# Soft pneumatic elbow and wrist exoskeleton, left arm

**Who needs it**
- Rehabilitation labs that exercise weak arms with the patient standing or seated. Each lab fits the suit to its own patient and keeps changing the exercises.
- Rigid frames have to be aligned with each patient's joints. A soft suit avoids that.

**What it must do**
- Elbow: bend against 6 N m through 16°, with the stroke set anywhere up to 45° of flexion.
- Wrist: turn against 1.5 N m through 26.4° each way, in flexion, extension and both deviations.
- Drive elbow and wrist together. Five minutes of refitting between opposite wrist directions is acceptable.
- Make a full unloaded stroke within 2 s.

**Safety and comfort**
- Never more than 12 N m at the elbow or 4 N m at the wrist, even if the software fails.
- The free hand can stop it. Stopping, or losing power, releases the air.
- Resting pressure on the skin: 5 kPa at most.

**Fit**
- Shoulder to elbow 287 mm, elbow to wrist 255 mm.
- Upper arm 250 to 260 mm round; forearm 250 mm, tapering to 205 mm.
- Works with the labs' 38 kHz infrared remote, 86 × 40 × 6.6 mm, and carries it.

**Size, mass and supply**
- 4.5 kg in all.
- Anything on the back stays within 380 mm wide, 420 mm high and 185 mm deep, hoses included.
- Indoor use for 45 minutes, with no mains or compressed air.

**Volume and cost**
- 10 suits a year.
- Parts cost: €3,500 a suit. Tooling: €3,000 in all.

## Design

## Forces on a limb with no frame

The wearer's bones are the only frame, so every force passes through skin. A pull across the elbow, close to the arm, acts about 54 to 62 mm from the joint. For 6 N m that is 6,000 / 53.6 = 112 N at the worst angle. At the wrist the lever is 30 to 50 mm, so 1.5 N m needs up to 50 N.

The hard part is holding the ends of that pull. I estimate that 90 N of it drags along the forearm. A 28 mm strap covers about 7,000 mm² there. At a friction of 0.7 it would have to press with 90 / (0.7 × 7,000 mm²) = 18 kPa, and the brief allows 5 kPa at rest. Tight cuffs are out.

## A belt lifted in the middle

One candidate is an inflated tube that bends across the joint. Its torque is about π r³ p. At 0.2 MPa the elbow needs a tube 42 mm across and the wrist 27 mm, before the tube's own stiffness. Four wrist directions would put four such tubes round the wrist.

The other is a flat pad beside the joint, under a belt anchored on both sides of it. As the pad swells it lifts the belt's middle, the anchors draw together and the joint turns toward the pad. The drive crosses the joint as plain webbing, so I choose this.

A pad pushes 455 N when blocked at 0.2 MPa, which is 2,275 mm² of effective area. Unloaded it rises 37 mm. That takes two stacked bladders; one would give about half.

## Three pads for five belts

Five directions could have five pads. The brief allows refitting, so three serve: one for the elbow and two for the wrist. The wrist pads move between four belts on strips of hook tape. This saves two pads, two regulators and two valves. The box has six ports, three of them blind spares.

The elbow pad sits on the inner side of the upper arm, with its buckle above it on the cuff. The belt's length at the buckle places the stroke. The wrist belts pull on tabs that leave the hand wrap 29 mm beyond the wrist. An empty belt has a pleat that pays out as the wrist turns away, and then acts as the stop.

## Grip without squeezing

The forearm sleeve is 3 mm elastic loop fabric over a silicone-faced liner. It is cut a tenth under the limb's girth and closes edge to edge, so nobody can draw it tighter. That should press with 4 kPa. The liner's 46,000 mm² then grips with 46,000 × 0.004 × 0.7 = 129 N.

The upper liner is shorter and grips with about 100 N. A webbing stay over the shoulder takes the rest. Liners give round the arm but not along it, so the belt roots stay put. The cuff and forearm strap are non-stretch and laid on without tension; they only keep the roots from lifting.

Most of the cloth is cut flat and sewn; the shoulder and elbow panels are stretched over a last. None of it needs a mould, which suits ten suits a year.

## Inside a pad

The bladder skins are 0.5 mm TPU-coated nylon, 94 × 58 mm, with a 5 mm welded rim. The cloth runs on through the weld. A moulded silicone holder surrounds them, because it must stretch with the lift and flatten the pad again. Thirty holders a year come from one mould with two cores.

Above the bladders lie a flange and a 60 × 28 mm deflector, both printed in PA12. The deflector's arch has a 110 mm radius and rounded ends. Its channel is 21.4 mm wide for 20 mm webbing. Polyethylene tape lets the belt slide.

A film force sensor lies under a small puck in the arch. The belt presses it with about a fifth of its tension: 32 N at a 160 N pull, on a sensor rated for 111 N.

## Air and power on the back

Two pumps alone weigh 760 g, too much for a weak arm, so the supply goes in a backpack. The box is 250 × 150 × 100 mm and lies flat against the back. Turned to stand 150 mm out, it would take the bag past 185 mm.

Lifting a pad takes at most 2,275 × 37 mm³ = 84 ml, or 250 ml of free air at 0.2 MPa. Two 12 l/min pumps give 400 ml/s at free flow and less under pressure. One pump would roughly double the filling time. The water separator's 0.1 l bowl is also the receiver.

Each pad has its own regulator and valve, since elbow and wrist need different pressures at once. The ports and valves share a milled aluminium manifold, 78 × 54 × 16 mm.

Box and lid are printed in PA12 with 3 mm walls. Injection moulds for two such shells would use up the tooling budget. Printed parts vary in size, so the lid's screw holes are slots. Pumps, regulators, valves, fittings, buckles and battery are bought.

## Stopping and failing

The valves vent when unpowered. A relay feeds pumps and valves, and the stop button drops it. The button hangs on the chest strap, where the free hand reaches it.

A comparator, independent of the firmware, drops the same relay at 130 N in the elbow belt or 60 N in a wrist belt. A second one drops it if a sensor line is broken. Work takes up to 112 N and 50 N. An elbow trip at 160 N would drag the forearm liner with about 130 N, which is all its grip; at 130 N the drag is 130 × 130 / 160 = 106 N.

If the comparator fails too, the buckles part, at 160 N at the elbow and 70 N at the wrist. The torque limits allow 12,000 / 62 = 193 N and 4,000 / 50 = 80 N. A 200 N buckle for every belt would let 12.4 N m through at the elbow and 10 N m at the wrist.

## Hoses and leads

Three 6 × 4 mm polyurethane tubes rise beside the bag and pass through a loop behind the shoulder. The wrist tubes go over the shoulder and under an arched keeper strap; the elbow tube drops behind the arm. At each pad a Y fitting feeds both bladders. Sensor leads follow the tubes, with a loose bight for the lift.

## Assembly and service

Each pad is stacked, its hoses are fitted, and the holder is stretched over it. The deflector, sensor, puck and tape follow. In the box the fan and the valve and supply blocks go in first, then pumps, battery, the deck with its regulators, and the board. Four screws open the lid.

The suit goes on with its sleeves, hand wrap and straps open. The sleeves close first, then the straps are laid on and the belts drawn up.

## Check against the brief

- **Elbow, 6 N m through 16°, up to 45°:** to be tested. The design runs to 49.5° of flexion.
- **Wrist, 1.5 N m through 26.4° each way:** to be tested. Flexion and deviation toward the little finger need a pad moved.
- **Refitting in five minutes:** to be tested.
- **Both joints together:** met, with separate regulators and valves.
- **Stroke in 2 s:** to be tested; I expect about 1 s for one pad, and 2 s when two fill together, which leaves nothing over. The pumps' flow under pressure must be worked out; if it falls short, they must be larger.
- **Torque limits:** to be tested. By calculation the trips act at 130 N × 62 mm = 8.1 N m and 60 N × 50 mm = 3.0 N m, and the buckles part at 160 N × 62 mm = 9.9 N m and 70 N × 50 mm = 3.5 N m.
- **Stop and power loss:** met; the valves vent without power.
- **Resting pressure:** to be tested; the aim is 4 kPa under the sleeves. What the shoulder straps press with, under a 2.8 kg control box, has yet to be calculated.
- **Fit and remote:** the fit is met. The sleeves follow the given limb, 250 to 260 mm round at the upper arm and 250 to 205 mm at the forearm. The stop button's case holds a 38 kHz receiver, and the bag has a pocket for the remote; its key codes must be put into the firmware and tried.
- **Mass:** met, at an estimated 2.8 kg for the control box + 1.1 kg for the rest = 3.9 kg. The limit of 4.5 kg leaves 0.6 kg for the foot plates.
- **Size on the back:** met, at about 335 × 374 × 166 mm with hoses, hanging loop and zip pull, of the 380 × 420 × 185 mm allowed.
- **45 minutes without mains or air:** met. Everything running draws about 40 W, or 30 Wh, from a 65 Wh pack.
- **Cost and tooling:** not costed. Three pads, printed shells, flat-cut cloth and bought pneumatics serve them. Before release, quotes must be set against €3,500 a suit and €3,000 of tooling.

All these weak spots are still open. Two needs are missed so far, a broad enough foot under the pads and a hold for a weak arm; the rest must be tested:

- When the pads vent at the trip, the forearm liner is dragged with 106 N of the 129 N that it grips with. Beyond the trip, at the 160 N that parts the buckle, it may slip, so the liner needs more area or the elbow a buckle that parts nearer to 130 N. The friction of 0.7 behind the grip must still be tested.
- At the wrist's trip the hand wrap is dragged with about 46 N and grips with 24 N. The glove takes the other 22 N on about 1,000 mm² of finger and thumb webs, or 22 kPa. Full work at 50 N already drags the wrap with 46 × 50 / 60 = 38 N, which puts 14 kPa on the webs. A trip at 70 N would make that 30 kPa, as will a wrist buckle that has to part. What the webs take must be measured.
- If a pad's 60 × 30 mm foot carried the whole rated 200 N, it would press with 111 kPa during the stroke. This needs trying on skin. A broader plate must spread it, of a size to be worked out; the wrist pads leave it little room, and theirs must bend, as the forearm is flatter on its back than at the thumb.
- The buckles must part between trip and torque limit: from 130 to 193 N at the elbow, and from 60 to 80 N at the wrist. Their spread needs testing.
- The elbow pad swells toward the body, so the arm has to be held about 20° out to the side for a full stroke. A weak arm needs a sling from a stand for that, since a wedge would fill the gap that the pad swells into; where the sling takes hold must be tried.
- Belts only pull, so weight or the wearer brings the joint back. After a stop the arm sinks. How fast is to be calculated; the valves' vents may need throttles.

Not yet in the model that follows:

- the foot plates, which hold up its release;
- the arm sling, which holds it up too, unless the labs agree to have a helper hold the arm; that isn't settled yet.

design.py (build123d, millimetres) builds the pieces and their assembly, and ends with product, the parts list, where each made piece names the folder of its shop programs. Its other words: bodies: what moves as one, the first standing still; joins: how the copies of a body hold; joints: a tree, each at 0 in the pose drawn; couples: gears, screws, belts and cables; cables: drawn only; order: each copy with the way it comes from, and how far; show: about six seconds of the product at work; stands: false if it is held, hung or bolted down; mounted: what a wall, door or bench holds; slings: cloth or cord fast to two bodies; bends: pressed aside as the other moves; yearly: how many are made in a year; spec: the ratings, loads, sizes and flows of such a product; drives: what moves each axis; tools: tool points with their payload. Part 1 of 4:

FILE: design.py
"""Soft pneumatic elbow and wrist exoskeleton for the left arm, worn by a tailor's dummy.

Each pad lifts the middle of a belt that is anchored on both sides of a joint, and the joint turns toward the pad.
"""

from collections import namedtuple
from math import asin, atan2, copysign, cos, degrees, hypot, radians, sin, tan

from build123d import *


# ---------------------------------------------------------------- axes
SHOULDER_AT = (232, 1, 735)
UPPER_LENGTH, FOREARM_LENGTH = 287, 255
CROOK = 180  # the arm is turned in a quarter turn at the shoulder, so the elbow bends toward this azimuth: 0 is outward, 90 the rear
UPPER_LEAN, ELBOW_BEND = 3.5, 9.5  # as the arm hangs
SHOULDER_RANGE, ELBOW_RANGE, WRIST_RANGE = 20, 40, 26.4
LIFT, ELBOW_TRAVEL, BUCKLE_SWING = 37, 25.5, 15  # of an unloaded pad at 0.2 MPa; what that bends the elbow by, and swings its buckle by
ELBOW_STROKE = 16  # against 6 N m

flexed = lambda angle: Rot(0, 0, CROOK) * Rot(0, -angle, 0) * Rot(0, 0, -CROOK)
UPPER = Pos(SHOULDER_AT) * flexed(-UPPER_LEAN)
ELBOW = UPPER * Pos(0, 0, -UPPER_LENGTH) * flexed(ELBOW_BEND / 2)
FORE = ELBOW * flexed(ELBOW_BEND / 2)
HAND = FORE * Pos(0, 0, -FOREARM_LENGTH)

# Rows: z, right, left, front, back, fullness (2 is an ellipse).
TORSO = [(222, -120, 120, -62, 78, 2.6), (231, -146, 146, -85, 100, 2.6), (255, -163, 163, -99, 115, 2.6), (285, -169, 169, -104, 122, 2.6),
         (320, -168, 168, -104, 122, 2.6), (355, -164, 164, -103, 116, 2.6), (390, -160, 160, -101, 108, 2.6), (425, -156, 156, -99, 100, 2.6),
         (460, -155, 155, -100, 96, 2.6), (495, -156, 156, -103, 95, 2.6), (530, -158, 158, -107, 97, 2.6), (565, -162, 162, -110, 99, 2.6),
         (610, -174, 174, -112, 104, 2.6), (650, -193, 193, -108, 106, 2.8), (690, -213, 213, -99, 106, 3),
         (730, -214, 214, -88, 102, 2.85), (760, -209, 209, -77, 94, 2.5), (782, -199, 199, -65, 84, 2.25), (798, -168, 168, -57, 74, 2.1),
         (812, -131, 131, -56, 66, 2), (826, -95, 95, -58, 59, 2), (842, -71, 71, -61, 52, 2), (866, -63, 63, -66, 46, 2), (895, -62, 62, -72, 40, 2)]
ARM_PLATE, RECESS = 188, (172, 694)  # the flat of each shoulder; x and z of the room for the left arm to rise
SHOULDER_BALL, ELBOW_BALL, WRIST_BALL, BALL_PLAY = 35, 28, 20, 0.1  # radii
POLE_AT, POLE_D, CLAMP_AT = (40, 10), 25, (40, 72)
FINGERS = [(8, -28, 146), (11, -9, 158), (11, 10, 146), (8, 29, 138)]  # x, y and tip of each
FINGER_D = 17
THUMB = [(-13.5, -28, -42), (-13.5, -31, -59), (-12, -47, -79)]

# ---------------------------------------------------------------- carrier
CLOTH, STRAP, WEBBING = 3, 2, 1  # laminated loop fabric, non-stretch loop strap, nylon webbing
# The sleeves are elastic, and are cut a tenth under the limb's girth: closed edge to edge they press with 4 kPa (30 mmHg), and can't be drawn tighter.
# Under each lies a liner with a silicone face, which gives round the arm but not along it; every belt's root is sewn through it.
# At a friction of 0.7 the forearm's liner, 46,000 mm2, grips with 130 N. Less the friction that its own side pull gives, the elbow belt drags it with 90 N at work
# and 106 N when the pads vent. The upper liner grips with 100 N, and hangs from the top of the shoulder by a stay, which takes the rest.
# The cuff and the forearm strap only keep the roots from lifting: they are laid on without tension, and press only while a belt pulls
LINER, UPPER_LINER, FOREARM_LINER = 1, (-100, -242), (-36, -238)
# The stay lies in the plane of the shoulder's axis, so that raising the arm leaves its length alone. Its legs: width, distance from the arm's axis,
# where they leave the arm, and their ends, which are box-stitched to the liner; the edges of its saddle
STAY_W, STAY_Y, STAY_KNEE, STAY_END, STAY_SADDLE = 20, 40.3, -70, -130, (-21, 11)
GRIP, BUTT = 0.3, 0.1  # a liner is drawn this far into the limb; the gap in a seam
UPPER_OPENING, FOREARM_OPENING, HAND_OPENING = -110, 45, 135  # azimuths at which the sleeves, the liners and the hand wrap open
# The inside of each wrapped segment, at its top and its bottom: z, half-width in x, half-width in y.
UPPER_CONE = ((-100, 38, 43), (-267, 40, 44))
FOREARM_CONE = ((-18, 43, 40), (-241, 29, 38))
WRIST_CONE = ((14, 29, 38), (-12, 27, 39))
# Top and bottom of each strap along its limb.
UPPER_CUFF, KEEPER, UPPER_HEM = (-87, -126), (-127, -149), (-259, -267)
ELBOW_STRAP, FOREARM_STRAP = (-18, -39), (-41, -69)
KEEPER_AT, KEEPER_RISE = 10, 8  # the arch over two tubes: azimuth, height
PATCH_AT, PATCH_SPAN, PATCH_H = (-100, -205), 32, 70  # the oval hook patch that closes the upper sleeve: middle, half its angle, height
FLAP, FLAP_SPAN = (-72, FOREARM_LINER[1]), 24  # the hook flap that closes the forearm sleeve; its back has loops, for the pads' strips
CUFF_START, STRAP_START, STRAP_LAP = -135, -75, 54  # azimuths at which the cuff and both forearm straps begin; each runs once round and this much further
# The inside of the stretched segments, in rows as for the torso.
CAP = [(628, 200, 276, -42, 44, 2), (644, 199, 275, -42, 44, 2), (660, 180, 275, -48, 50, 2), (677, 138, 276, -61, 64, 2), (696, 96, 275, -68, 73, 2),
       (722, 72, 273, -67, 73, 2), (748, 68, 267, -59, 66, 2), (768, 73, 252, -48, 55, 2), (782, 80, 231, -38, 44, 2), (792, 90, 205, -29, 34, 2), (800, 104, 176, -20, 24, 2)]
CAP_FROM, CAP_HEM = ARM_PLATE + 1, 638
ELBOW_SEGMENT = [(-36, -33, 33, -31, 31, 2), (-24, -37, 37, -35, 35, 2), (-12, -39, 39, -39, 39, 2), (2, -39, 39, -41, 41, 2), (16, -37, 37, -41, 41, 2), (28, -36, 36, -40, 40, 2), (38, -35, 35, -39, 39, 2)]
ELBOW_TOP, ELBOW_HEM = 28, -26
# The palm segment is a half-finger glove of stretch knit, under a wrap. The wrap takes the wrist belts: it doesn't stretch, has a silicone face, opens on the
# little-finger side and closes with hook tape. At 4 kPa it grips with 24 N. A belt drags it with up to 38 N at work, and 46 N when the pads vent; the other 14 N or 22 N go to the glove,
# which spreads them over the webs of thumb and fingers, about 1,000 mm2. The knit and the wrist wrap give by half as the hand goes in
KNIT, THUMB_WEB, FINGER_WEB, STALL_LAP = 1, -47, -76, 4
STALL, STALL_ENDS = (9.5, 8.5), {"finger_stall": -92, "middle_stall": -99, "little_stall": -82}  # 18 mm across as cut, for fingers of 18 to 24
THUMB_STALL, THUMB_STALL_END = (9, 14), -57  # 23 mm across as cut, for thumbs to 30
# The inside of the wrap and of the glove, at the top and at the bottom: each is the hull of its rows.
HAND_WRAP = ([(WRIST_CONE[1][0], -27, 27, -39, 39, 2)], [(-50, -25, 23, -45, 41, 3.6)])
KNUCKLES = lambda z: [(z, x - STALL[0] - KNIT, x + STALL[0] + KNIT, y - STALL[1] - KNIT, y + STALL[1] + KNIT, 2) for x, y, _ in FINGERS]
GLOVE = ([*KNUCKLES(THUMB_WEB), (THUMB_WEB, -13, 12, 12, 37, 2)], KNUCKLES(FINGER_WEB))
HEM_DIP, HAND_FLAP, HAND_FLAP_SPAN = 7, (-14, -48), (108, 174)  # the hem dips over the knuckles; top and bottom of the hook flap, and its azimuths
BINDING = 7  # width of the tape along an edge
# Panels and straps that lie on the torso, as rungs from one edge to the other.
CHEST_BAND = [((-194, 0, 656), (-176, 0, 603)), ((-193, -41, 652), (-176, -31, 603)), ((-187, -68, 668), (-161, -74, 617)), ((-161, -88, 687), (-122, -101, 632)),
              ((-97, -97, 706), (-68, -109, 650)), ((-34, -94, 722), (-17, -106, 665)), ((23, -91, 736), (45, -104, 674)), ((68, -85, 750), (106, -98, 685)),
              ((83, -81, 757), (147, -90, 688)), ((97, -77, 764), (189, -81, 686)), ((109, -71, 771), (189, -70, 719)), ((123, -60, 780), (189, -56, 745)),
              ((136, -49, 789), (189, -41, 768)), ((145, -31, 800), (189, -21, 786)), ((150, 0, 808), (189, 0, 797))]
BACK_BAND = [((-194, 0, 656), (-176, 0, 603)), ((-193, 46, 656), (-177, 29, 607)), ((-185, 73, 669), (-156, 70, 615)), ((-156, 95, 688), (-118, 97, 631)),
             ((-98, 107, 706), (-68, 107, 650)), ((-34, 107, 722), (-14, 107, 665)), ((24, 107, 735), (50, 107, 674)), ((63, 105, 746), (102, 104, 685)),
             ((86, 101, 753), (144, 98, 688)), ((99, 97, 759), (189, 86, 685)), ((112, 91, 767), (189, 81, 719)), ((128, 79, 780), (189, 66, 755)),
             ((140, 64, 793), (189, 48, 780)), ((147, 36, 804), (189, 26, 793)), ((150, 0, 808), (189, 0, 797))]
CHEST_STRAP = [((-86, 110, 700), (-83, 110, 668)), ((-130, 105, 713), (-136, 105, 684)), ((-178, 84, 731), (-184, 84, 701)), ((-190, 67, 744), (-193, 69, 713)),
               ((-189, -3, 754), (-192, 3, 723)), ((-195, -42, 763), (-199, -43, 733)), ((-195, -64, 756), (-200, -71, 724)), ((-163, -83, 743), (-173, -87, 715)),
               ((-121, -95, 724), (-139, -96, 700)), ((-89, -107, 701), (-106, -108, 676)), ((-69, -106, 681), (-90, -108, 660)), ((-55, -108, 668), (-76, -110, 647))]
LEFT_STRAP = [((41, 112, 693), (81, 112, 691)), ((59, 112, 737), (93, 112, 717)), ((65, 101, 769), (101, 98, 756)), ((111, 59, 806), (128, 76, 775)),
              ((124, 49, 812), (169, 42, 799)), ((148, 1, 813), (184, 6, 801)), ((153, -16, 808), (189, -15, 796)), ((153, -43, 790), (197, -51, 769)),
              ((172, -65, 747), (212, -63, 746)), ((182, -83, 721), (216, -82, 717)), ((185, -78, 694), (211, -77, 694)), ((185, -67, 655), (211, -66, 655))]
RIGHT_STRAP = [((-42, 112, 693), (-80, 112, 691)), ((-47, 112, 725), (-84, 112, 715)), ((-67, 96, 764), (-104, 96, 752)), ((-94, 70, 797), (-130, 73, 782)),
               ((-113, 42, 814), (-150, 43, 800)), ((-125, 4, 817), (-162, 5, 804)), ((-130, -28, 806), (-169, -26, 793)), ((-142, -53, 776), (-183, -46, 768)),
               ((-159, -67, 742), (-194, -53, 748)), ((-174, -78, 718), (-211, -73, 713)), ((-185, -78, 694), (-211, -77, 694)), ((-187, -69, 655), (-213, -68, 655))]
LEFT_WAIST = [((180, -56, 610), (186, -47, 573)), ((171, -40, 595), (163, -19, 559)), ((165, 20, 575), (160, 17, 548)), ((151, 45, 548), (150, 30, 525)),
              ((147, 52, 527), (144, 52, 495)), ((133, 94, 505), (128, 103, 469)), ((112, 112, 485), (119, 112, 453)), ((97, 112, 461), (114, 112, 440))]
RIGHT_WAIST = [((-180, -56, 610), (-185, -48, 571)), ((-171, -40, 593), (-163, -18, 557)), ((-165, 20, 575), (-159, 18, 547)), ((-153, 42, 550), (-151, 29, 525)),
               ((-149, 49, 531), (-145, 48, 500)), ((-133, 95, 505), (-127, 103, 469)), ((-114, 112, 488), (-117, 112, 452)), ((-98, 112, 465), (-111, 112, 438))]
TAIL_L, TAIL_SWING, TAIL_TWIST = 130, 15, 72  # the free end of a waist strap: length, degrees
ADJUSTER_BAR, ADJUSTER_W = 6, 26  # the bars of a ladder lock stand this far from its middle; width of the straps there

# ---------------------------------------------------------------- actuator: x toward the hand, z from the sleeve
BELT_W = 20  # standard 20 mm webbing
HOLDER_L, HOLDER_W, HOLDER_X, HOLDER_WALL = 102, 62, -9, 2
NECK_END, NECK_W, RIDGE_END, RIDGE_W = -68, 42, 36, 36
BRIDGE_L, BRIDGE_W, FOOT = 60, 30, 3  # the foot under the holder, with the channel for the hook strip
STRIP_W, STRIP_REACH = 30, 66  # hook strip: width, degrees round the limb each way
BLADDER_L, BLADDER_W, BLADDER_X, BLADDER_R, SEAM = 94, 58, -7, 11, 5
SKIN, PILLOW, PILLOW_SLOPE = 0.5, 2.6, 5  # nylon cloth laminated to TPU film, so that the cloth runs on through the weld
STEM_D, STEM_BORE, STEM_L, STEM_Y, STEM_END = 3.97, 2.4, 9, 7, -57  # 5/32 inch tube
BARB_BORE, BARB_COLLAR, BARB_ENDS = 2, 1, ((2.8, 6), (4.5, 7))  # reducing connector: crest and length in the stem, and in the hose
TAPE = (40, 10, 0.2)  # joins bladder to bladder and to the flange, on the centre line only, so that their faces are free to swell
FLANGE_L, FLANGE_W, FLANGE_T, HEAD_L, HEAD_W, HEAD_H = 60, 32, 2, 26, 21, 3.5
DEFLECTOR_L, DEFLECTOR_W, CHANNEL_W, CROWN, ARCH_R = 60, 28, 21.4, 6, 110
RAIL, GATE_L, GATE_H, GATE_SLOT, SEAT_DEPTH, NOSE_R = 2.5, 5, 7, 2.2, HEAD_H - HOLDER_WALL, 2
DEFLECTOR_SCREWS, SCREW_SINK = [(9.5, 0), (-7, 6.5), (-7, -6.5)], 1
CLEAR_M2 = 2.4  # ISO 273 medium
SENSOR_D, SENSOR_W, SENSOR_T, SENSOR_END = 12, 6, 0.2, -50
# The sensor lies in a pocket, under a puck that only rests on it. The belt presses the puck with a fifth of its tension at any lift. It slides on a tape,
# which covers the arch, holds the puck and takes the belt's drag to the deflector
SENSOR_POCKET, SENSOR_PLAY, PUCK_D, PUCK_PROUD, PUCK_FOOT, GLIDE_W, GLIDE_T = 1.4, 0.3, 12.2, 0.5, (9, 0.3), 19, 0.25
BELT_RISE = PUCK_PROUD + 0.15  # the belt arches over the puck's rim
# Its tail dives under the deflector's nose into a groove in the holder, 1.8 below the belt, and its lead leaves by a cross groove
TAIL_DIVE, TAIL_GROOVE, GROOVE_START, LEAD_GROOVE = (-8, -26), HOLDER_WALL, -18, 4
RAMP_END = -16.5  # the ramp under the tail ends here in a square lip, 1.5 high
BLADDER_HALF = PILLOW + SKIN
FLOOR = FOOT + HOLDER_WALL
SEAMS = (FLOOR + BLADDER_HALF, FLOOR + 3 * BLADDER_HALF + TAPE[2])
CEILING = SEAMS[1] + BLADDER_HALF + TAPE[2]
RIDGE = CEILING + FLANGE_T + HOLDER_WALL
# Each pad and each belt: azimuth, and z along its limb.
ELBOW_PAD, THUMB_PAD, BACK_PAD = (155, -225), (-90, -190), (0, -211)
# The belts on the palm side and the little-finger side run empty. For flexion and ulnar deviation the wrist pads are moved under them,
# and the belts that they leave are let out at their buckles.
PALM_BELT, FINGER_BELT = (180, -100), (90, -87)
# Every buckle hangs on the shoulder's side of its pad, the elbow's on the cuff, so that only webbing crosses a joint.
BUCKLE_X, ELBOW_BUCKLE_X, BAR_Z, BAR_D = -104, -107, 7, 3
TAB_REACH, TAB_SINK, TAB_RISE = 8, 1, 1.3  # from the bar to the stitching, which draws the tab into the sleeve; a strap rises over it
ELBOW_SLANT, PAD_SLANT, PALM_SLANT, FINGER_SLANT = 22, 27, 2, 22
BUCKLE_W, BUCKLE_T, SOCKET_END, LADDER_BAR, PLUG_END = 27, 8, 39, 45.5, 55
ANCHOR_L, ELBOW_ANCHOR, ELBOW_TAB_RISE = 30, (ELBOW_PAD[0], -52), 16  # length of a box-stitched lap; where the elbow belt's tab lifts off the forearm strap, degrees
# A wrist belt ends on a tab that is sewn to the hand wrap by its far half only, so that it pulls well beyond the wrist
HAND_TAB_W, HAND_LAP, HAND_TAB_RISE, HAND_TAB_Z = 25, 20, 19, -29  # width, length of each of its two laps, degrees, where it lifts off
# The fold of an empty belt pays out as the wrist turns away from it, and the belt comes taut at the end of the wrist's range: it is the stop
PLEATS, PLEAT_Z, PLEAT_RISE = (4.5, 3.5), 2, 3.3
Y_LENGTH, Y_BARREL, Y_PITCH, Y_DEPTH, COLLET_H, COLLET_D = 36, 13, 12.6, 11, 3, 7.6  # push-in Y for 6 mm tube
BRANCH_BOW, ELBOW_Y_AT, ELBOW_Y_TURN, ELBOW_Y_TILT = 17, (114, -116), 10, 10
TUBE_D, TUBE_BORE, PIPE_D = 6, 4, 4  # polyurethane tube on the arm and in the box

# ---------------------------------------------------------------- control box: z from its floor toward the lid, ports at -x
BOX_AT = (0, 116, 490)
BOX_L, BOX_W, BOX_H, BOX_WALL, BOX_R = 250, 150, 100, 3, 6
RIM, END = BOX_H - BOX_WALL, BOX_L / 2 - BOX_WALL
LID_SCREWS = [(x, y) for x in (-117, 117) for y in (-67, 67)]
LID_SLOT = 1  # the lid's countersunk holes are this much longer than wide, along its diagonals, since lid and box don't shrink alike
INSERT_D, INSERT_L, POST_D, CLEAR_M3, SINK_M3 = 4, 6, 9, 3.4, 6.7
PORT_ROWS, PORT_COLUMNS, PORT_L = (20, -9, -38), (23, 48), 17
PORTS = [(y, z) for y in PORT_ROWS for z in PORT_COLUMNS]
SWITCH_AT, SWITCH_D, SWITCH_KEY, TAG_PITCH = (-55, 68), 20.2, 2, 5  # standard cut-out of a round rocker switch
SOCKET_AT, PLUG_L = (52, 25), 20  # for the force sensors
JACK_AT, LINK_AT = (-48, 72), (108, 40)  # sockets: for the charger in the far end, for the pendant in the top wall
MANIFOLD_T, MANIFOLD_Y, MANIFOLD_H, GALLERY_Y = 16, (-49, 29), 54, 7
MANIFOLD_SCREWS, VALVE_SCREWS = (-28, 22), (-5.5, 12.5)
VALVE_BASE, VALVE_H, FITTING_L = 12, 30, 14
# For the elbow, thumb-side and back pad: its port, the turn of its valve, and y of the gallery from its own regulator. The spare ports end blind
CHANNELS = [(PORTS[2], 0, PORT_ROWS[1] + GALLERY_Y), (PORTS[4], -90, -19.5), (PORTS[5], 0, PORT_ROWS[2] + GALLERY_Y)]
# The filter's bowl is the air receiver too. As the box is worn it hangs down, and drains through the bottom wall
FILTER_HEAD, FILTER_BOWL, FILTER_DRAIN, FILTER_SCREW = (48, 34, 48), (46, 57), (10, 7), 15
FILTER_AT = (-51, 27, BOX_WALL + FILTER_HEAD[2] / 2)
G18_D, G18_PITCH, G18_DEPTH, SEAL = 9.73, 0.907, 8, (15, 1)  # standard G1/8 port, and its bonded seal
INLET_AT, INLET_PITCH, INLET_L = 8, 10, 17  # the two mouths of the filter's inlet: from its face, apart, from its thread
DISTRIBUTOR_BAR, DISTRIBUTOR_Y, BANJO_HOLE = (12, 20), (-51, 10), 10  # a hollow bolt holds it on the filter's outlet
OUTLETS = [-11 - 10 * k for k in range(4)]
PUMP_X, PUMP_Z, PUMP_PITCH, PUMP_HEAD, PUMP_HEAD_L, MOTOR_D, MOTOR_L = 14, 26, 48, 44, 38, 37, 58
PUMP_BARB_Z, PUMP_BARB_L = 18, 9
SADDLE_X, SADDLE_Y, SADDLE_L, CLAMP_SPAN, CLAMP_T = 82, 8, 30, 100, 8
# Each motor lies in two narrow sleeves of soft rubber, one against each lip of a groove. When the clamp seats on the saddle they are squeezed 15%,
# and spread toward each other; they fill the groove to 73%.
SLEEVE_L, SLEEVE_T, SLEEVE_SQUEEZE, SLEEVE_GROOVE = 8, 2, 0.3, 26
SLEEVE_XS = [side * (SLEEVE_GROOVE - SLEEVE_L) / 2 for side in (-1, 1)]
PUMP_YS = [SADDLE_Y + side * PUMP_PITCH / 2 for side in (-1, 1)]
CLAMP_SCREWS = [(SADDLE_X, SADDLE_Y + k * CLAMP_SPAN / 2) for k in (-1, 0, 1)]
SADDLE_R = MOTOR_D / 2 + SLEEVE_T - SLEEVE_SQUEEZE
BATTERY_X, BATTERY_Y, BATTERY = 32, -61, (134, 20, 57)  # pack of four pouch cells
BATTERY_PLAY, BATTERY_SCREWS = 1.2, [(BATTERY_X + side * 73, BATTERY_Y) for side in (-1, 1)]
FOAM, FOAM_PITCH, FOAM_SQUEEZE = (24, 12, 3), 104, 0.9  # two pads near the screws, where the bar doesn't bow
BATTERY_BAR_Z = BOX_WALL + BATTERY[2] + FOAM[2] - FOAM_SQUEEZE
DECK_Z, DECK_T, DECK_SCREWS = 53, 2, [(-60, 64), (60, 64), (-20, -39), (116, -30), (116, 14)]  # none lies under the board
UNIT_XS, UNIT_Y, UNIT, UNIT_SCREW, UNIT_PORT = (-90, -30, 30, 90), 54, (36, 32, 36), 12, (8, 25)
BOARD_AT, BOARD, BOARD_HOLES, STANDOFF = (48, -11), (120, 70, 1.6), (110, 60), 8
# The board's sockets, from its middle.
SOCKETS = {**{f"unit {k + 1}": (-44 + 12 * k, 29) for k in range(4)}, "sensors": (5.5, 29), "fan": (18, 29), "pendant": (40, 29),
           **{f"valve {k + 1}": (-54, 19 - 8 * k) for k in range(3)}, "thermistor": (-54, -5),
           "battery": (-44, -27), "switch": (-31, -27), "charger": (-18, -27), "pump 1": (28, -28), "pump 2": (44, -28)}
VENT, VENT_PITCH, VENT_Z, END_VENTS, TOP_VENTS = (26, 3), 6, 28, (10, 15), (0, 5)  # slots; middle and number in the far end and over the fan
SOUND_AT, SOUND_SLOT = (85, 10), (16, 3)  # five slots in the lid, over the buzzer
FAN, FAN_PITCH = (40, 40, 10), 32  # standard 40 mm fan
END_BLOCK, END_BLOCKS = (42, 12, 20), [(66, 50), (-54, 28)]  # foam on both ends of the box, which keeps its fittings off the bag
# The pendant carries the stop button and the infrared eye. In use the chest strap is threaded through the closed loop on its lid, above the strap's ring,
# which can't pass it. There the sound hand reaches it and its eye faces the remote; its coiled lead leaves the bag at the zip. On the dummy it is stowed on top of the box
PENDANT, PENDANT_WALL, PENDANT_AT, PENDANT_SCREWS = (70, 36, 28), 2.5, (70, 88), [(20, 14.5), (-20, -14.5)]
STOP_D, EYE_X, GLAND_L = 16, -10, 12
STRAP_SLOT, LOOP_W, LOOP_WALL = (34, 3.5), 20, 3  # for the 32 mm strap; the loop bears over 400 N
COIL_D, COIL_R, COIL_PITCH, COIL_TURNS, COIL_AT = 4, 13, 5, 12, (20, 34)  # 1.1 m of lead
REMOTE, REMOTE_AT = (40, 86, 6), (188, 488)

# ---------------------------------------------------------------- backpack
FILM = 0.5  # clear PVC
BAG_HALF, BAG_BOTTOM, BAG_TOP, BAG_R = BOX_L / 2 + END_BLOCK[2], BOX_AT[2] - BOX_W / 2, 735, (14, 90)
BAG_BACK, BAG_FRONT, BAG_KNEE, BAG_LEAN = 113, 219, 570, 7
PIPING, ZIP_W, ZIP_T, ZIP_LAP, GUSSET_LAP = 6, 20, 1.5, 4, 20  # a piping is folded over each corner, and laps both films by its width
POCKET_HALF, POCKET_Z, POCKET_DEPTH, POCKET_R = 100, (429, 556), 26, 14
SIDE_POCKET_Y, SIDE_POCKET_Z, POCKET_SEAM, TUBE_HOLE = (120, 212.5), (446, 562), 153, 16
DRAIN_HOLE = 12  # in the bottom, under the filter
WING, WING_TIP = (38, -58), (42, 17)  # the gusset at the foot of a waist strap: top and bottom of its root; its reach, and half the width of its tip
AIR_HOLE, AIR_HOLES = 20, [*((y, VENT_Z) for y in (-20, 10, 40)), *((y, z) for y in (108, 138) for z in (24, 52))]  # in the far side: in beside the box, out above it


# ================================================================ ways to lay out cloth
UP, DOWN = (Align.CENTER, Align.CENTER, Align.MIN), (Align.CENTER, Align.CENTER, Align.MAX)


def oval(z, x0, x1, y0, y1, fullness, start):
    """One level section of a limb."""
    swell = lambda v: copysign(abs(v) ** (2 / fullness), v)
    turns = [radians(start + 15 * k + 7.5) for k in range(24)]
    points = [Vector((x0 + x1 + (x1 - x0) * swell(cos(t))) / 2, (y0 + y1 + (y1 - y0) * swell(sin(t))) / 2, z) for t in turns]
    return Face(Wire([Edge.make_spline(points, periodic=True, parameters=list(range(25)))]))


def flowing(rows, start=90):
    """A smooth solid through level sections."""
    with BuildPart() as body:
        loft([oval(*row, start) for row in rows])
    return body.part


def stretched(rows, side):
    """Cloth stretched over such a solid, whole on that side."""
    return Solid.thicken(flowing(rows, {"-X": 0, "-Y": 90, "+X": 180, "+Y": 270}[side]).faces().sort_by(SortBy.AREA)[-1], CLOTH)


def girth(cone, z, lift=0):
    """The half-widths of a cone at z, lift outside its surface."""
    (z0, *top), (z1, *bottom) = cone
    return [a + (b - a) * (z - z0) / (z1 - z0) + lift for a, b in zip(top, bottom)]


def on_limb(cone, azimuth, z, lift):
    """The point of a cone that faces this azimuth."""
    rx, ry = girth(cone, z, lift)
    c, s = cos(radians(azimuth)), sin(radians(azimuth))
    return Vector(rx * rx * c / hypot(rx * c, ry * s), ry * ry * s / hypot(rx * c, ry * s), z)


def seat(cone, azimuth, z, lift=CLOTH):
    """A place on a sleeve: x runs toward the hand, z away from the limb."""
    at = on_limb(cone, azimuth, z, lift)
    down = on_limb(cone, azimuth, z - 1, lift) - at
    return Plane(at, x_dir=down, z_dir=down.cross(Vector(-sin(radians(azimuth)), cos(radians(azimuth)), 0))).location


def tapered(rows):
    """A solid through ellipses (z, half-widths), straight from each to the next."""
    with BuildPart() as body:
        for z, rx, ry in rows:
            with BuildSketch(Plane.XY.offset(z)):
                Ellipse(rx, ry)
        loft(ruled=True)
    return body.part


Wrap = namedtuple("Wrap", "cone ends lift thickness opening", defaults=[180])


def wrapped(wrap):
    """Cloth wrapped round a cone; its edges meet at the azimuth of its opening."""
    top, bottom = (on_limb(wrap.cone, wrap.opening, z, wrap.lift + wrap.thickness / 2) for z in wrap.ends)
    sideways = Vector(0, 1, 0).rotate(Axis.Z, wrap.opening)
    with BuildPart() as cloth:
        add(tapered([(z, *girth(wrap.cone, z, wrap.lift + wrap.thickness)) for z in wrap.ends]))
        add(tapered([(z, *girth(wrap.cone, z, wrap.lift)) for z in wrap.ends]), mode=Mode.SUBTRACT)
        with Locations(Plane(top, x_dir=sideways.cross(top - bottom), z_dir=top - bottom)):
            Box(10, BUTT, 1000, mode=Mode.SUBTRACT)
    return cloth.part


Drape = namedtuple("Drape", "rungs thickness")
STEPS = 8  # sections through a fold
Fold = namedtuple("Fold", "axis angle radius normal onward start slants")


def folds(rungs):
    """A strip is given by rungs, from one edge to the other. It lies flat between them and is rounded over each.
    Gives the rungs, brought into true, and the fold at each inner one."""
    true = [tuple(map(Vector, rungs[0]))]
    normals = []
    for rung in rungs[1:]:
        (a, b), (p, q) = true[-1], map(Vector, rung)
        normal = ((p + q) / 2 - a).cross(b - a).normalized()
        true.append(tuple(v - normal * normal.dot(v - a) for v in (p, q)))
        normals.append(normal)
    out = []
    for before, (a, b), after, n0, n1 in zip(true, true[1:], true[2:], normals, normals[1:]):
        along = (b - a).normalized()
        onward, beyond = along.cross(n0), along.cross(n1)
        angle = degrees(atan2(n1.dot(onward), n1.dot(n0)))
        steps = [(v - u, u - w) for u, v, w in zip((a, b), after, before)]
        slants = [(back.dot(along) / back.dot(onward), ahead.dot(along) / ahead.dot(beyond)) for ahead, back in steps]
        setback = 0.42 * min(min(ahead.dot(beyond), back.dot(onward)) for ahead, back in steps)
        radius = setback / tan(radians(max(abs(angle), 0.01)) / 2)
        start = [v - onward * setback for v in (a, b)]
        out.append(Fold(Axis(start[0] - n0 * copysign(radius, angle), along), angle, radius, n0, onward, start, [(s * setback, e * setback) for s, e in slants]))
    return true, normals, out


def across(fold, t):
    """Both edges of the strip, before turning, the share t of the way through a fold."""
    return [p + fold.axis.direction * (t * t * ahead - (1 - t) ** 2 * back) for p, (back, ahead) in zip(fold.start, fold.slants)]


def sections(rungs):
    """Edge, edge and normal of the strip, place by place."""
    true, normals, bends = folds(rungs)
    out = [(*true[0], normals[0])]
    for fold in bends:
        spin = lambda v, t: v.rotate(Axis((0, 0, 0), fold.axis.direction), fold.angle * t)
        out += [(*(fold.axis.position + spin(p - fold.axis.position, t) for p in across(fold, t)), spin(fold.normal, t)) for t in (k / STEPS for k in range(STEPS + 1))]
    return out + [(*true[-1], normals[-1])]


def draped(drape):
    """A cut panel or strap, laid over the wearer."""
    half = drape.thickness / 2
    rims = [Wire.make_polygon([a - n * half, b - n * half, b + n * half, a + n * half]) for a, b, n in sections(drape.rungs)]
    runs = [run for k in range(0, len(rims) - 2, STEPS + 1) for run in (rims[k:k + 2], rims[k + 1:k + STEPS + 2])] + [rims[-2:]]
    with BuildPart() as cloth:
        add(Solid(Shell([Face(rims[0]), *(face for run in runs for face in Shell.make_loft(run).faces()), Face(rims[-1])])).fix())
    return cloth.part


Band = namedtuple("Band", "corners thickness")


def ribbon(band, plane=Plane.XZ):
    """The edge view of webbing or sheet that runs round corners (u, v, radius)."""
    with BuildSketch(plane) as side:
        with BuildLine():
            FilletPolyline([c[:2] for c in band.corners], radius=[c[2] for c in band.corners[1:-1]])
        trace(line_width=band.thickness)
    return side.sketch


def on_drape(drape, k, along=0.5, share=0.5):
    """A place on the flat between rungs k and k + 1: x runs along the strip."""
    true, normals, _ = folds(drape.rungs)
    a, b = (p + (q - p) * share for p, q in true[k:k + 2])
    rung = true[k + 1][1] - true[k + 1][0]
    return Plane(a + (b - a) * along, x_dir=rung.cross(normals[k]), z_dir=normals[k]).location


def round_limb(cone, lift, thickness, rows):
    """A strap that runs round a sleeve. Rows: azimuth, top, bottom, and how far it stands off."""
    return Drape([tuple(on_limb(cone, azimuth, z, lift + thickness / 2 + off) for z in ends) for azimuth, *ends, off in rows], thickness)


def rounded_tab(cone, lift, thickness, middle, span, z, height):
    """An oval of cloth on a sleeve."""
    steps = [(-1, 0.35), (-0.88, 0.7), (-0.65, 0.92), (-0.35, 1), (0, 1), (0.35, 1), (0.65, 0.92), (0.88, 0.7), (1, 0.35)]
    return round_limb(cone, lift, thickness, [(middle + span * t, z + height * h / 2, z - height * h / 2, 0) for t, h in steps])


def cinched(cone, ends, start, tabs=()):
    """A strap that is drawn once round a sleeve, over the tabs at these azimuths, and laps its own beginning with a rounded tail."""
    rise = lambda azimuth: TAB_RISE * any(abs((azimuth - tab + 180) % 360 - 180) <= 15 for tab in tabs)
    middle, half, over = sum(ends) / 2, (ends[0] - ends[1]) / 2, STRAP + WEBBING
    turn = [(a, *ends, rise(a)) for a in range(start, start + 345, 15)] + [(start + 345, *ends, over / 2)]
    tail = [(start + 360 + STRAP_LAP * t, middle + half * h, middle - half * h, over + rise(start + STRAP_LAP * t)) for t, h in ((0, 1), (0.25, 1), (0.5, 1), (0.7, 1), (0.84, 0.93), (0.94, 0.75), (1, 0.4))]
    return round_limb(cone, CLOTH, STRAP, turn + tail)


def hook_end(cone, ends, start):
    """The hook tape under the tail of such a strap."""
    return rounded_tab(cone, CLOTH + STRAP - 0.2, WEBBING, start + STRAP_LAP / 2, STRAP_LAP / 2 - 3, sum(ends) / 2, ends[0] - ends[1] - 4)


def reach(hulls, azimuth, z):
    """How far the inside of the hand wrap or the glove stands out toward this azimuth."""
    c, s = cos(radians(azimuth)), sin(radians(azimuth))
    bulge = lambda a, b, power: (abs(a * c) ** power + abs(b * s) ** power) ** (1 / power)
    top, bottom = (max((x0 + x1) * c + (y0 + y1) * s + bulge(x1 - x0, y1 - y0, n / (n - 1)) for _, x0, x1, y0, y1, n in rows) / 2 for rows in hulls)
    z0, z1 = (rows[0][0] for rows in hulls)
    return top + (bottom - top) * (z - z0) / (z1 - z0)


def round_hand(hulls, lift, thickness, first, last, ends):
    """Cloth that runs round the hand from one azimuth to another; ends gives its top and bottom at each."""
    def corner(a, b, z):
        ha, hb = (reach(hulls, azimuth, z) + lift + thickness / 2 for azimuth in (a, b))
        a, b = radians(a), radians(b)
        return Vector(ha * sin(b) - hb * sin(a), hb * cos(a) - ha * cos(b), z * sin(b - a)) / sin(b - a)

    flats = [first, first + 0.5, *(a for a in range(-180, 540, 15) if first + 7 < a < last - 7), last - 0.5, last]
    return Drape([tuple(corner(a, b, z) for z in ends((a + b) / 2)) for a, b in zip(flats, flats[1:])], thickness)


def binding(drape, edge, side, rungs):
    """Tape on the outer face of a panel, along one edge."""
    true, normals, _ = folds(drape.rungs)
    out = []
    for rung, n0, n1 in list(zip(true, normals[:1] + normals, normals + normals[-1:]))[rungs]:
        rise = (n0 + n1) * (side * (drape.thickness + WEBBING) / 2 / (1 + n0.dot(n1)))
        p, q = rung[edge], rung[1 - edge]
        out.append((p + rise, p + (q - p).normalized() * BINDING + rise))
    return Drape(out, WEBBING)


# ================================================================ places
def at(place, *point):
    return (place * Pos(*point)).position


def way(place, *direction):
    return at(place, *direction) - place.position


def side_view(place, corners):
    """Corners (x, z, radius) that are given on a place, as the belt's own plane sees them."""
    return [(at(place, x, 0, z).X, at(place, x, 0, z).Z, r) for x, z, r in corners]


BOX = Plane(BOX_AT, x_dir=(-1, 0, 0), z_dir=(0, 1, 0)).location
PADS = [UPPER * seat(UPPER_CONE, *ELBOW_PAD), FORE * seat(FOREARM_CONE, *THUMB_PAD), FORE * seat(FOREARM_CONE, *BACK_PAD)]
PALM_SEAT, FINGER_SEAT = (FORE * seat(FOREARM_CONE, *belt) for belt in (PALM_BELT, FINGER_BELT))


def in_plane(base, place):
    """The place, moved sideways into the plane of a belt."""
    local = base.inverse() * place
    down = way(local, 1, 0, 0)
    return base * Pos(local.position.X, 0, local.position.Z) * Rot(0, -degrees(atan2(down.Z, down.X)), 0)


def hand_seat(azimuth):
    """Where a hand tab lifts off the wrap, into which its stitching draws it."""
    out, lower = (reach(HAND_WRAP, azimuth, z) + CLOTH for z in (HAND_TAB_Z, HAND_TAB_Z - 1))
    return Rot(0, 0, azimuth) * Pos(out + WEBBING / 2 - GRIP, 0, HAND_TAB_Z) * Rot(0, 90 + degrees(atan2(out - lower, 1)), 0)


# In the order elbow, thumb side, back, palm side, little-finger side.
BELT_SEATS = [*PADS, PALM_SEAT, FINGER_SEAT]
TABS = [PADS[0] * Pos(ELBOW_BUCKLE_X, 0, STRAP), *(pad * Pos(BUCKLE_X, 0, 0) for pad in PADS[1:]), PALM_SEAT, FINGER_SEAT]
BUCKLES = [tab * Pos(0, 0, BAR_Z) * Rot(0, -slant, 0) for tab, slant in zip(TABS, (ELBOW_SLANT, PAD_SLANT, PAD_SLANT, PALM_SLANT, FINGER_SLANT))]
HAND_TABS = [in_plane(base, HAND * hand_seat(belt[0])) for base, belt in zip(BELT_SEATS[1:], (THUMB_PAD, BACK_PAD, PALM_BELT, FINGER_BELT))]
ELBOW_TAB = in_plane(PADS[0], FORE * seat(FOREARM_CONE, *ELBOW_ANCHOR, CLOTH + STRAP))
TAB_TIP, ELBOW_TAB_TIP = (Rot(0, rise, 0) * Pos(-lap - 2, 0, 0) for rise, lap in ((HAND_TAB_RISE, HAND_LAP), (ELBOW_TAB_RISE, ANCHOR_L)))
ANCHORS = [tip * Pos(-1, 0, -1.5 * WEBBING) for tip in (ELBOW_TAB * Pos(0, 0, WEBBING / 2) * ELBOW_TAB_TIP, *(tab * TAB_TIP for tab in HAND_TABS))]
Y_FITTINGS = [UPPER * seat(UPPER_CONE, *ELBOW_Y_AT, CLOTH + STRAP + Y_BARREL / 2) * Rot(0, 0, ELBOW_Y_TURN) * Rot(0, ELBOW_Y_TILT, 0),
              *(FORE * seat(FOREARM_CONE, pad[0], z, CLOTH + STRAP + Y_BARREL / 2 + off) for pad, z, off in ((THUMB_PAD, -62, 2), (BACK_PAD, -72, 0)))]
Y_MOUTHS = [Pos(-Y_LENGTH + COLLET_H, 0, 0) * Rot(0, -90, 0), *(Pos(-COLLET_H, y * Y_PITCH / 2, 0) * Rot(0, 90, 0) for y in (1, -1))]
BLADDER_PLACES = [Pos(0, 0, z) * Rot(turn, 0, 0) for z in SEAMS for turn in (180, 0)]  # the four skins, from the sleeve up
TAPE_PLACES = [Pos(BLADDER_X, 0, z + BLADDER_HALF) for z in SEAMS]
STEM_PLACES = [Pos(STEM_END, y, z) * Rot(0, 90, 0) for y, z in zip((STEM_Y, -STEM_Y), SEAMS)]
left_end = lambda y, z, out=0: BOX * Pos(-BOX_L / 2 - out, y, z) * Rot(0, -90, 0)
right_end = lambda y, z, out=0: BOX * Pos(BOX_L / 2 + out, y, z) * Rot(0, 90, 0)
top_wall = lambda x, z, out=0: BOX * Pos(x, BOX_W / 2 + out, z) * Rot(-90, 0, 0)
MANIFOLD = BOX * Pos(-END, 0, BOX_WALL)
VALVES = [BOX * Pos(MANIFOLD_T - END, *port) * Rot(0, 90, 0) * Rot(0, 0, turn) for port, turn, _ in CHANNELS]
FILTER = BOX * Pos(FILTER_AT)
FILTER_PORTS = [Pos(side * FILTER_HEAD[0] / 2, 0, 0) * Rot(0, 90 * side, 0) for side in (-1, 1)]  # in, out
FILTER_FEET = [Pos(side * FILTER_SCREW, 0, -FILTER_HEAD[2] / 2) * Rot(180, 0, 0) for side in (-1, 1)]
DISTRIBUTOR_X = FILTER_HEAD[0] / 2 + SEAL[1] + DISTRIBUTOR_BAR[0] / 2
DISTRIBUTOR, BANJO_GRIP = FILTER * Pos(DISTRIBUTOR_X, 0, 0), DISTRIBUTOR_BAR[0] + 2 * SEAL[1]
FITTINGS = [*(MANIFOLD * Pos(MANIFOLD_T / 2, y, MANIFOLD_H) for *_, y in CHANNELS), *(DISTRIBUTOR * Pos(0, y, DISTRIBUTOR_BAR[1] / 2) for y in OUTLETS)]
FAN_SCREWS = [(TOP_VENTS[0] + x * FAN_PITCH / 2, VENT_Z + z * FAN_PITCH / 2) for x in (-1, 1) for z in (-1, 1)]
PENDANT_PLACE = BOX * Pos(PENDANT_AT[0], (BOX_W + PENDANT[1]) / 2, PENDANT_AT[1]) * Rot(180, 0, 0)  # z from its face toward its lid
PENDANT_RIM = PENDANT[2] - PENDANT_WALL
STOP_SEAT, GLAND_SEAT = (Pos(side * PENDANT[0] / 2, 0, PENDANT[2] / 2) * Rot(0, 90 * side, 0) for side in (1, -1))
EYE_SEAT = Pos(EYE_X, 0, 0) * Rot(180, 0, 0)
UNITS = [BOX * Pos(x, UNIT_Y, DECK_Z + DECK_T) for x in UNIT_XS]
BOARD_PLACE = BOX * Pos(*BOARD_AT, DECK_Z + STANDOFF)
BOARD_SCREWS = [(BOARD_AT[0] + x * BOARD_HOLES[0] / 2, BOARD_AT[1] + y * BOARD_HOLES[1] / 2) for x in (-1, 1) for y in (-1, 1)]
TIES = [Plane((177, 157, 570), x_dir=(0, -1, 0), z_dir=(0, 0, 1)).location, Plane((162, 122, 695), x_dir=(1, 0, 0), z_dir=(0, -2, 3)).location]  # round the three tubes
REMOTE_PLACE = Plane((BAG_HALF + FILM, *REMOTE_AT), x_dir=(0, 1, 0), z_dir=(1, 0, 0)).location


# ================================================================ dummy
def joint_gap(angle):
    """The room between two limbs of the dummy, which meet when the joint has turned so far."""
    rise = 60 * tan(radians(angle / 2))
    with BuildPart() as gap:
        with BuildSketch(Plane.XZ):
            Polygon((0, 0), (60, -rise), (60, rise), align=None)
        revolve(axis=Axis.Z)
    return gap.part


def ball(radius):
    return Solid.make_sphere(radius, angle1=-85, angle2=85)


def ball_socket(radius, side):
    """The hollow for a ball, in the limb above it (1) or below it (-1)."""
    return Rot(0, 90 * side, 0) * ball(radius + BALL_PLAY)


def limb_rod(a, b, ra, rb):
    return Solid.make_cone(ra, rb, (Vector(b) - Vector(a)).length, Plane(a, z_dir=Vector(b) - Vector(a)))


def make_dummy_torso():
    with BuildPart() as torso:
        add(flowing(TORSO))
        Box(2 * ARM_PLATE, 400, 2000, mode=Mode.INTERSECT)
        with Locations((RECESS[0], 0, RECESS[1])):
            Box(50, 400, 200, align=(Align.MIN, Align.CENTER, Align.MIN), mode=Mode.SUBTRACT)
        with BuildSketch(Plane.YZ.offset(RECESS[0])):
            with Locations(SHOULDER_AT[1:]):
                Circle(22)
        extrude(amount=SHOULDER_AT[0] - RECESS[0] - 20)
        with Locations(SHOULDER_AT):
            Sphere(SHOULDER_BALL + BALL_PLAY, mode=Mode.SUBTRACT)
    return torso.part


def make_dummy_pole():
    with BuildPart() as pole:
        Cylinder(POLE_D / 2, TORSO[0][0], align=UP)
    return pole.part


def make_dummy_clamp():
    with BuildPart() as clamp:
        Box(36, 36, 22, align=DOWN)
        Cylinder(5, 36, align=DOWN)
        with BuildSketch(Plane.XY.offset(-34)) as knob:
            RegularPolygon(19, 6)
            fillet(knob.vertices(), 8)
        extrude(amount=-14)
    return clamp.part


def make_dummy_upper_arm():
    elbow = Pos(0, 0, -UPPER_LENGTH)
    with BuildPart() as arm:
        add(tapered([(-24, 28, 29), *((z, *girth(UPPER_CONE, z, GRIP - LINER)) for z in (UPPER_CONE[0][0], -248)), (-252, 31, 33), (-UPPER_LENGTH + 5, 31, 33)]))
        add(Solid.make_sphere(SHOULDER_BALL, angle1=-degrees(asin(24 / SHOULDER_BALL)), angle2=85))
        with Locations([(0, side * (STAY_Y - WEBBING / 2 + 10), STAY_END - 1) for side in (-1, 1)]):  # flesh gives under the stay
            Box(2 * STAY_W, 20, STAY_KNEE - STAY_END, align=UP, mode=Mode.SUBTRACT)
        add(elbow * flexed(UPPER_LEAN) * Rot(0, 0, 20) * joint_gap(ELBOW_RANGE), mode=Mode.SUBTRACT)
        add(elbow * ball_socket(ELBOW_BALL, 1), mode=Mode.SUBTRACT)
    return arm.part


def make_dummy_forearm():
    wrist = Pos(0, 0, -FOREARM_LENGTH)
    with BuildPart() as arm:
        add(tapered([(0, 31, 30), (-32, 31, 30), *((z, *girth(FOREARM_CONE, z, GRIP - LINER)) for z in (-36, FOREARM_CONE[1][0])), (-FOREARM_LENGTH, 27, 36)]))
        add(flexed(UPPER_LEAN - ELBOW_BEND) * joint_gap(ELBOW_RANGE), mode=Mode.SUBTRACT)
        add(wrist * joint_gap(WRIST_RANGE), mode=Mode.SUBTRACT)
        add(ball(ELBOW_BALL))
        add(wrist * ball_socket(WRIST_BALL, 1), mode=Mode.SUBTRACT)
    return arm.part


def make_dummy_wrist():
    with BuildPart() as wrist:
        add(ball(WRIST_BALL))
    return wrist.part


def make_dummy_hand():
    with BuildPart() as hand:
        add(flowing([(THUMB_WEB + 1, -25, 23.5, -44.5, 41, 3.2), (-35, -26, 24.8, -42.8, 40.3, 2.7), (-24, -26.5, 26, -41, 39.8, 2.3), (-12, -26, 26, -38, 38, 2), (0, -27, 27, -36, 36, 2)]))
        add(flowing([(z, 0, 20, -36, 37, 3) for z in (FINGER_WEB + STALL_LAP, THUMB_WEB + 3)]))
        for x, y, tip in FINGERS:
            joints = [(x, y, THUMB_WEB + 2), (x, y, -104), (x - 1, y, 24 - tip), (x - 6, y, 6 - tip)]
            for a, b, r in zip(joints, joints[1:], (FINGER_D / 2, FINGER_D / 2 - 0.7, FINGER_D / 2 - 1.4)):
                add(limb_rod(a, b, r, r - 0.2))
                add(Pos(b) * ball(r + 0.1))
        for a, b, r in zip(THUMB, THUMB[1:], (FINGER_D / 2, FINGER_D / 2 - 0.7)):
            add(limb_rod(a, b, r, r - 0.2))
            add(Pos(b) * ball(r + 0.1))
        add(joint_gap(WRIST_RANGE), mode=Mode.SUBTRACT)
        add(ball_socket(WRIST_BALL, -1), mode=Mode.SUBTRACT)
    return hand.part


# ================================================================ carrier
Half = namedtuple("Half", "rows pull low high")
HALVES = {"shoulder_front": Half(CAP, "-Y", (CAP_FROM, -100, CAP_HEM), (300, 0, 820)), "shoulder_rear": Half(CAP, "+Y", (CAP_FROM, 0, CAP_HEM), (300, 100, 820)),
          "elbow_segment": Half(ELBOW_SEGMENT, "+Y", (-60, 0, ELBOW_HEM), (60, 60, ELBOW_TOP))}


def half_shell(half):
    """One of two stretched panels that are sewn together along their widest line."""
    with BuildPart() as panel:
        add(stretched(half.rows, half.pull))
        with Locations(half.low):
            Box(*(b - a for a, b in zip(half.low, half.high)), align=Align.MIN, mode=Mode.INTERSECT)
    return panel.part


whole = lambda cone: (cone[0][0], cone[1][0])
stall = lambda bore, *ends: Wrap([(z, *bore) for z in ends], ends, 0, KNIT)

WRAPS = {"upper_sleeve": Wrap(UPPER_CONE, whole(UPPER_CONE), 0, CLOTH, UPPER_OPENING), "upper_liner": Wrap(UPPER_CONE, UPPER_LINER, -LINER, LINER, UPPER_OPENING),
         "upper_hem": Wrap(UPPER_CONE, UPPER_HEM, CLOTH, WEBBING, UPPER_OPENING),
         "forearm_sleeve": Wrap(FOREARM_CONE, whole(FOREARM_CONE), 0, CLOTH, FOREARM_OPENING), "forearm_liner": Wrap(FOREARM_CONE, FOREARM_LINER, -LINER, LINER, FOREARM_OPENING),
         "wrist_wrap": Wrap(WRIST_CONE, whole(WRIST_CONE), 0, CLOTH),
         **{name: stall(STALL, FINGER_WEB + STALL_LAP, end) for name, end in STALL_ENDS.items()}, "thumb_stall": stall(THUMB_STALL, THUMB_WEB, THUMB_STALL_END)}


def hook_strip(cone, pad, over=0):
    """Through the channel under a holder, and down onto the sleeve on both sides; over lays its ends on its neighbour's and on the sleeve's flap."""
    place, ends = seat(cone, *pad), (HOLDER_X - STRIP_W / 2, HOLDER_X + STRIP_W / 2)
    wing = lambda side, lift: round_limb(cone, CLOTH + lift, WEBBING, [(pad[0] + side * a, *(pad[1] - x for x in ends), 0) for a in (STRIP_REACH - 16, STRIP_REACH - 8, STRIP_REACH)]).rungs
    through = [tuple(at(place, x, y, FOOT - 0.75) for x in ends) for y in (-BRIDGE_W / 2 - 3, BRIDGE_W / 2 + 3)]
    return Drape([*wing(-1, over)[::-1], *through, *wing(1, over)], WEBBING)


def shoulder_stay():
    """From the front of the upper liner, over the top of the shoulder, to its rear."""
    radius = (SHOULDER_BALL + WEBBING / 2) / cos(radians(15))
    rung = lambda edges, y, z: tuple((x, y, z) for x in edges)
    leg = lambda side: [rung((-STAY_W / 2, STAY_W / 2), side * STAY_Y, z) for z in (STAY_END, STAY_KNEE)]
    saddle = [rung(STAY_SADDLE, -radius * cos(radians(a)), radius * sin(radians(a))) for a in range(15, 180, 30)]
    return Drape([*leg(-1), *saddle, *leg(1)[::-1]], WEBBING)


def shoulder_strap(rungs, side):
    """The strap, closed round the upper bar of its ladder lock, and the lock's place."""
    lock = on_drape(Drape(rungs, WEBBING), len(rungs) - 2, 1) * Rot(90 + 90 * side, 0, 0) * Pos(ADJUSTER_BAR - 2.2, 0, 2.2)
    loop = [(2.2 - ADJUSTER_BAR, 2.2), (-13, 2.2), (-19, -1.1), (-30, -1.1)]
    return Drape([*rungs, *(tuple(at(lock, x, y * side * ADJUSTER_W / 2, z) for y in (1, -1)) for x, z in loop)], WEBBING), lock


def waist_strap(rungs, lock, side):
    """From its hanging tail, which twists over two slanted folds, round the lower bar of the lock, under the arm and to the foot of the bag."""
    rung = lambda place, x0, x1, z=0: [at(place, x, y * side * ADJUSTER_W / 2, z) for x, y in ((x0, 1), (x1, -1))]
    loop = [rung(lock, x, x, z) for x, z in ((26, 2.2), (ADJUSTER_BAR - 2.6, 2.2), (ADJUSTER_BAR - 2.6, -2.2), (24, -2.2))]
    hanging = lock * Pos(26, 0, 2.2) * Rot(0, -TAIL_SWING, 0)
    tail = [rung(hanging, TAIL_L, TAIL_L)]
    for x0, x1, angle in ((108, 66, TAIL_TWIST / 2), (58, 58, -10), (8, 50, -TAIL_TWIST / 2)):
        a, b = rung(hanging, x0, x1)
        tail = [*([a + (p - a).rotate(Axis((0, 0, 0), b - a), side * angle) for p in ends] for ends in tail), [a, b]]
    return Drape([*tail, *loop, *rungs], WEBBING)


DRAPES = {"chest_band": Drape(CHEST_BAND, CLOTH), "back_band": Drape(BACK_BAND, CLOTH), "chest_strap": Drape(CHEST_STRAP, STRAP),
          "keeper_strap": round_limb(UPPER_CONE, CLOTH, STRAP, [(KEEPER_AT + a, *KEEPER, {0: 0, 24: 2, -24: 2, 11: KEEPER_RISE, -11: KEEPER_RISE}.get(a, 0))
                                                                 for a in (-88, -70, -52, -37, -24, -11, 11, 24, 37, 52, 67, 82)]),
          "hook_patch": rounded_tab(UPPER_CONE, CLOTH, WEBBING, PATCH_AT[0], PATCH_SPAN, PATCH_AT[1], PATCH_H), "shoulder_stay": shoulder_stay(),
          "forearm_flap": round_limb(FOREARM_CONE, CLOTH, WEBBING, [(FOREARM_OPENING + FLAP_SPAN * k / 2, *FLAP, 0) for k in range(-2, 3)]),
          "upper_cuff": cinched(UPPER_CONE, UPPER_CUFF, CUFF_START), "upper_cuff_end": hook_end(UPPER_CONE, UPPER_CUFF, CUFF_START),
          "elbow_strap": cinched(FOREARM_CONE, ELBOW_STRAP, STRAP_START), "elbow_strap_end": hook_end(FOREARM_CONE, ELBOW_STRAP, STRAP_START),
          "forearm_strap": cinched(FOREARM_CONE, FOREARM_STRAP, STRAP_START, (THUMB_PAD[0], PALM_BELT[0], FINGER_BELT[0])), "forearm_strap_end": hook_end(FOREARM_CONE, FOREARM_STRAP, STRAP_START),
          "hand_wrap": round_hand(HAND_WRAP, 0, CLOTH, HAND_OPENING + 0.5, HAND_OPENING + 359.5, lambda a: (HAND_WRAP[0][0][0], HAND_WRAP[1][0][0] - HEM_DIP * max(cos(radians(a)), 0) ** 2)),
          "hand_flap": round_hand(HAND_WRAP, CLOTH - BUTT, WEBBING, *HAND_FLAP_SPAN, lambda a: HAND_FLAP),
          **{name: round_hand(GLOVE, 0, KNIT, middle - 89.8, middle + 89.8, lambda a: (THUMB_WEB, FINGER_WEB)) for name, middle in (("glove_back", 0), ("glove_palm", 180))},
          "elbow_hook_strip": hook_strip(UPPER_CONE, ELBOW_PAD), "thumb_hook_strip": hook_strip(FOREARM_CONE, THUMB_PAD), "back_hook_strip": hook_strip(FOREARM_CONE, BACK_PAD, WEBBING)}
DRAPES["left_shoulder_strap"], LEFT_LOCK = shoulder_strap(LEFT_STRAP, -1)
DRAPES["right_shoulder_strap"], RIGHT_LOCK = shoulder_strap(RIGHT_STRAP, 1)
DRAPES |= {"left_waist_strap": waist_strap(LEFT_WAIST, LEFT_LOCK, -1), "right_waist_strap": waist_strap(RIGHT_WAIST, RIGHT_LOCK, 1),
           "chest_top_binding": binding(DRAPES["chest_band"], 0, -1, slice(None)), "chest_low_binding": binding(DRAPES["chest_band"], 1, -1, slice(10)),
           "back_top_binding": binding(DRAPES["back_band"], 0, 1, slice(None)), "back_low_binding": binding(DRAPES["back_band"], 1, 1, slice(10))}
# The chest band opens under the right arm, where a hook tab on the back band closes it
closure_rung = lambda band, side, along: tuple(at(on_drape(DRAPES[band], 0, along, share), 0, 0, side * (CLOTH + WEBBING) / 2) for share in (0.2, 0.8))
DRAPES["band_closure"] = Drape([closure_rung("chest_band", -1, 0.7), closure_rung("chest_band", -1, 0), closure_rung("back_band", 1, 0.6)], WEBBING)
RING_PLACE = on_drape(DRAPES["chest_strap"], 8)
LOOP_PLACE = on_drape(DRAPES["back_band"], 10, 0.5, 0.78) * Pos(0, 0, CLOTH / 2) * Rot(0, 0, -70)


def webbing(band, width=BELT_W):
    with BuildPart() as strip:
        extrude(ribbon(band), amount=width / 2, both=True)
    return strip.part


def over_deflector():
    """Corners of a belt that lies on the glide tape, over the sensor's puck and at both ends of the deflector's arch."""
    end = DEFLECTOR_L / 2 - NOSE_R
    sag = BELT_RISE + ARCH_R - (ARCH_R * ARCH_R - end * end) ** 0.5
    radius, reach = (end * end + sag * sag) / (2 * sag) + WEBBING / 2, DEFLECTOR_L / 2 + 1
    slope = reach / (radius * radius - reach * reach) ** 0.5
    apex = RIDGE + CROWN + BELT_RISE + GLIDE_T + WEBBING / 2 + radius * (hypot(1, slope) - 1)
    return lambda x, r: (x, apex - slope * abs(x), r), (0, apex, radius)


def belt(k, tail):
    """From the free tail round the buckle's ladder bar, drawn taut over the pad if there is one, to the anchor."""
    base = BELT_SEATS[k].inverse()
    ladder = side_view(base * BUCKLES[k], [(PLUG_END + 3, -1.6, 6), (LADDER_BAR + 2.1, -1.6, 1.6), (LADDER_BAR + 2.1, 2.6, 2),
                                           (LADDER_BAR - 2.1, 2.6, 2), (LADDER_BAR - 2.1, -2.7, 1.6), (PLUG_END + 3, -2.7, 5)])
    anchor = side_view(base * ANCHORS[k], [(x, WEBBING / 2, 2) for x in (0, (HAND_LAP if k else ANCHOR_L) + 1)])
    slope, crown = over_deflector()
    if k == 0:
        run = [slope(-34, 6), crown, slope(34.5, 6), *anchor]
    elif k < len(PADS):
        run = [slope(-34, 6), crown, slope(34.5, 6), (HOLDER_X + HOLDER_L / 2 + 0.5, CEILING + HOLDER_WALL + 0.6, 2), *anchor]
    else:
        turn = anchor[0][0] - 5
        pleat = [(turn - PLEATS[k - len(PADS)] * back, PLEAT_Z + PLEAT_RISE * layer, 1.6) for back, layer in ((0, 0), (0, 1), (1, 1), (1, 2))]
        run = [(PLUG_END + 38, PLEAT_Z + 1, 60), *pleat, (turn, pleat[3][1], 2), *anchor]
    return Band([*tail, *ladder, *run], WEBBING)


def tab_loop(lap, bar):
    """Webbing doubled round a buckle's bar; lap gives the corners of the lower layer, which is box-stitched with the upper one."""
    loop = [(-2.1, bar - 2.1, 1.6), (2.1, bar - 2.1, 2), (2.1, bar + 2.1, 2), (-2.4, bar + 2.1, 2)]
    return Band([*lap, *loop, *((x - 0.4, z + WEBBING + 0.05, r) for x, z, r in lap[::-1])], WEBBING)


TAIL_Z = RIDGE + GATE_H + 1.7
STRAP_EDGE = ELBOW_ANCHOR[1] - FOREARM_STRAP[1]  # the elbow's tab lies on the forearm strap, and steps down here onto the sleeve
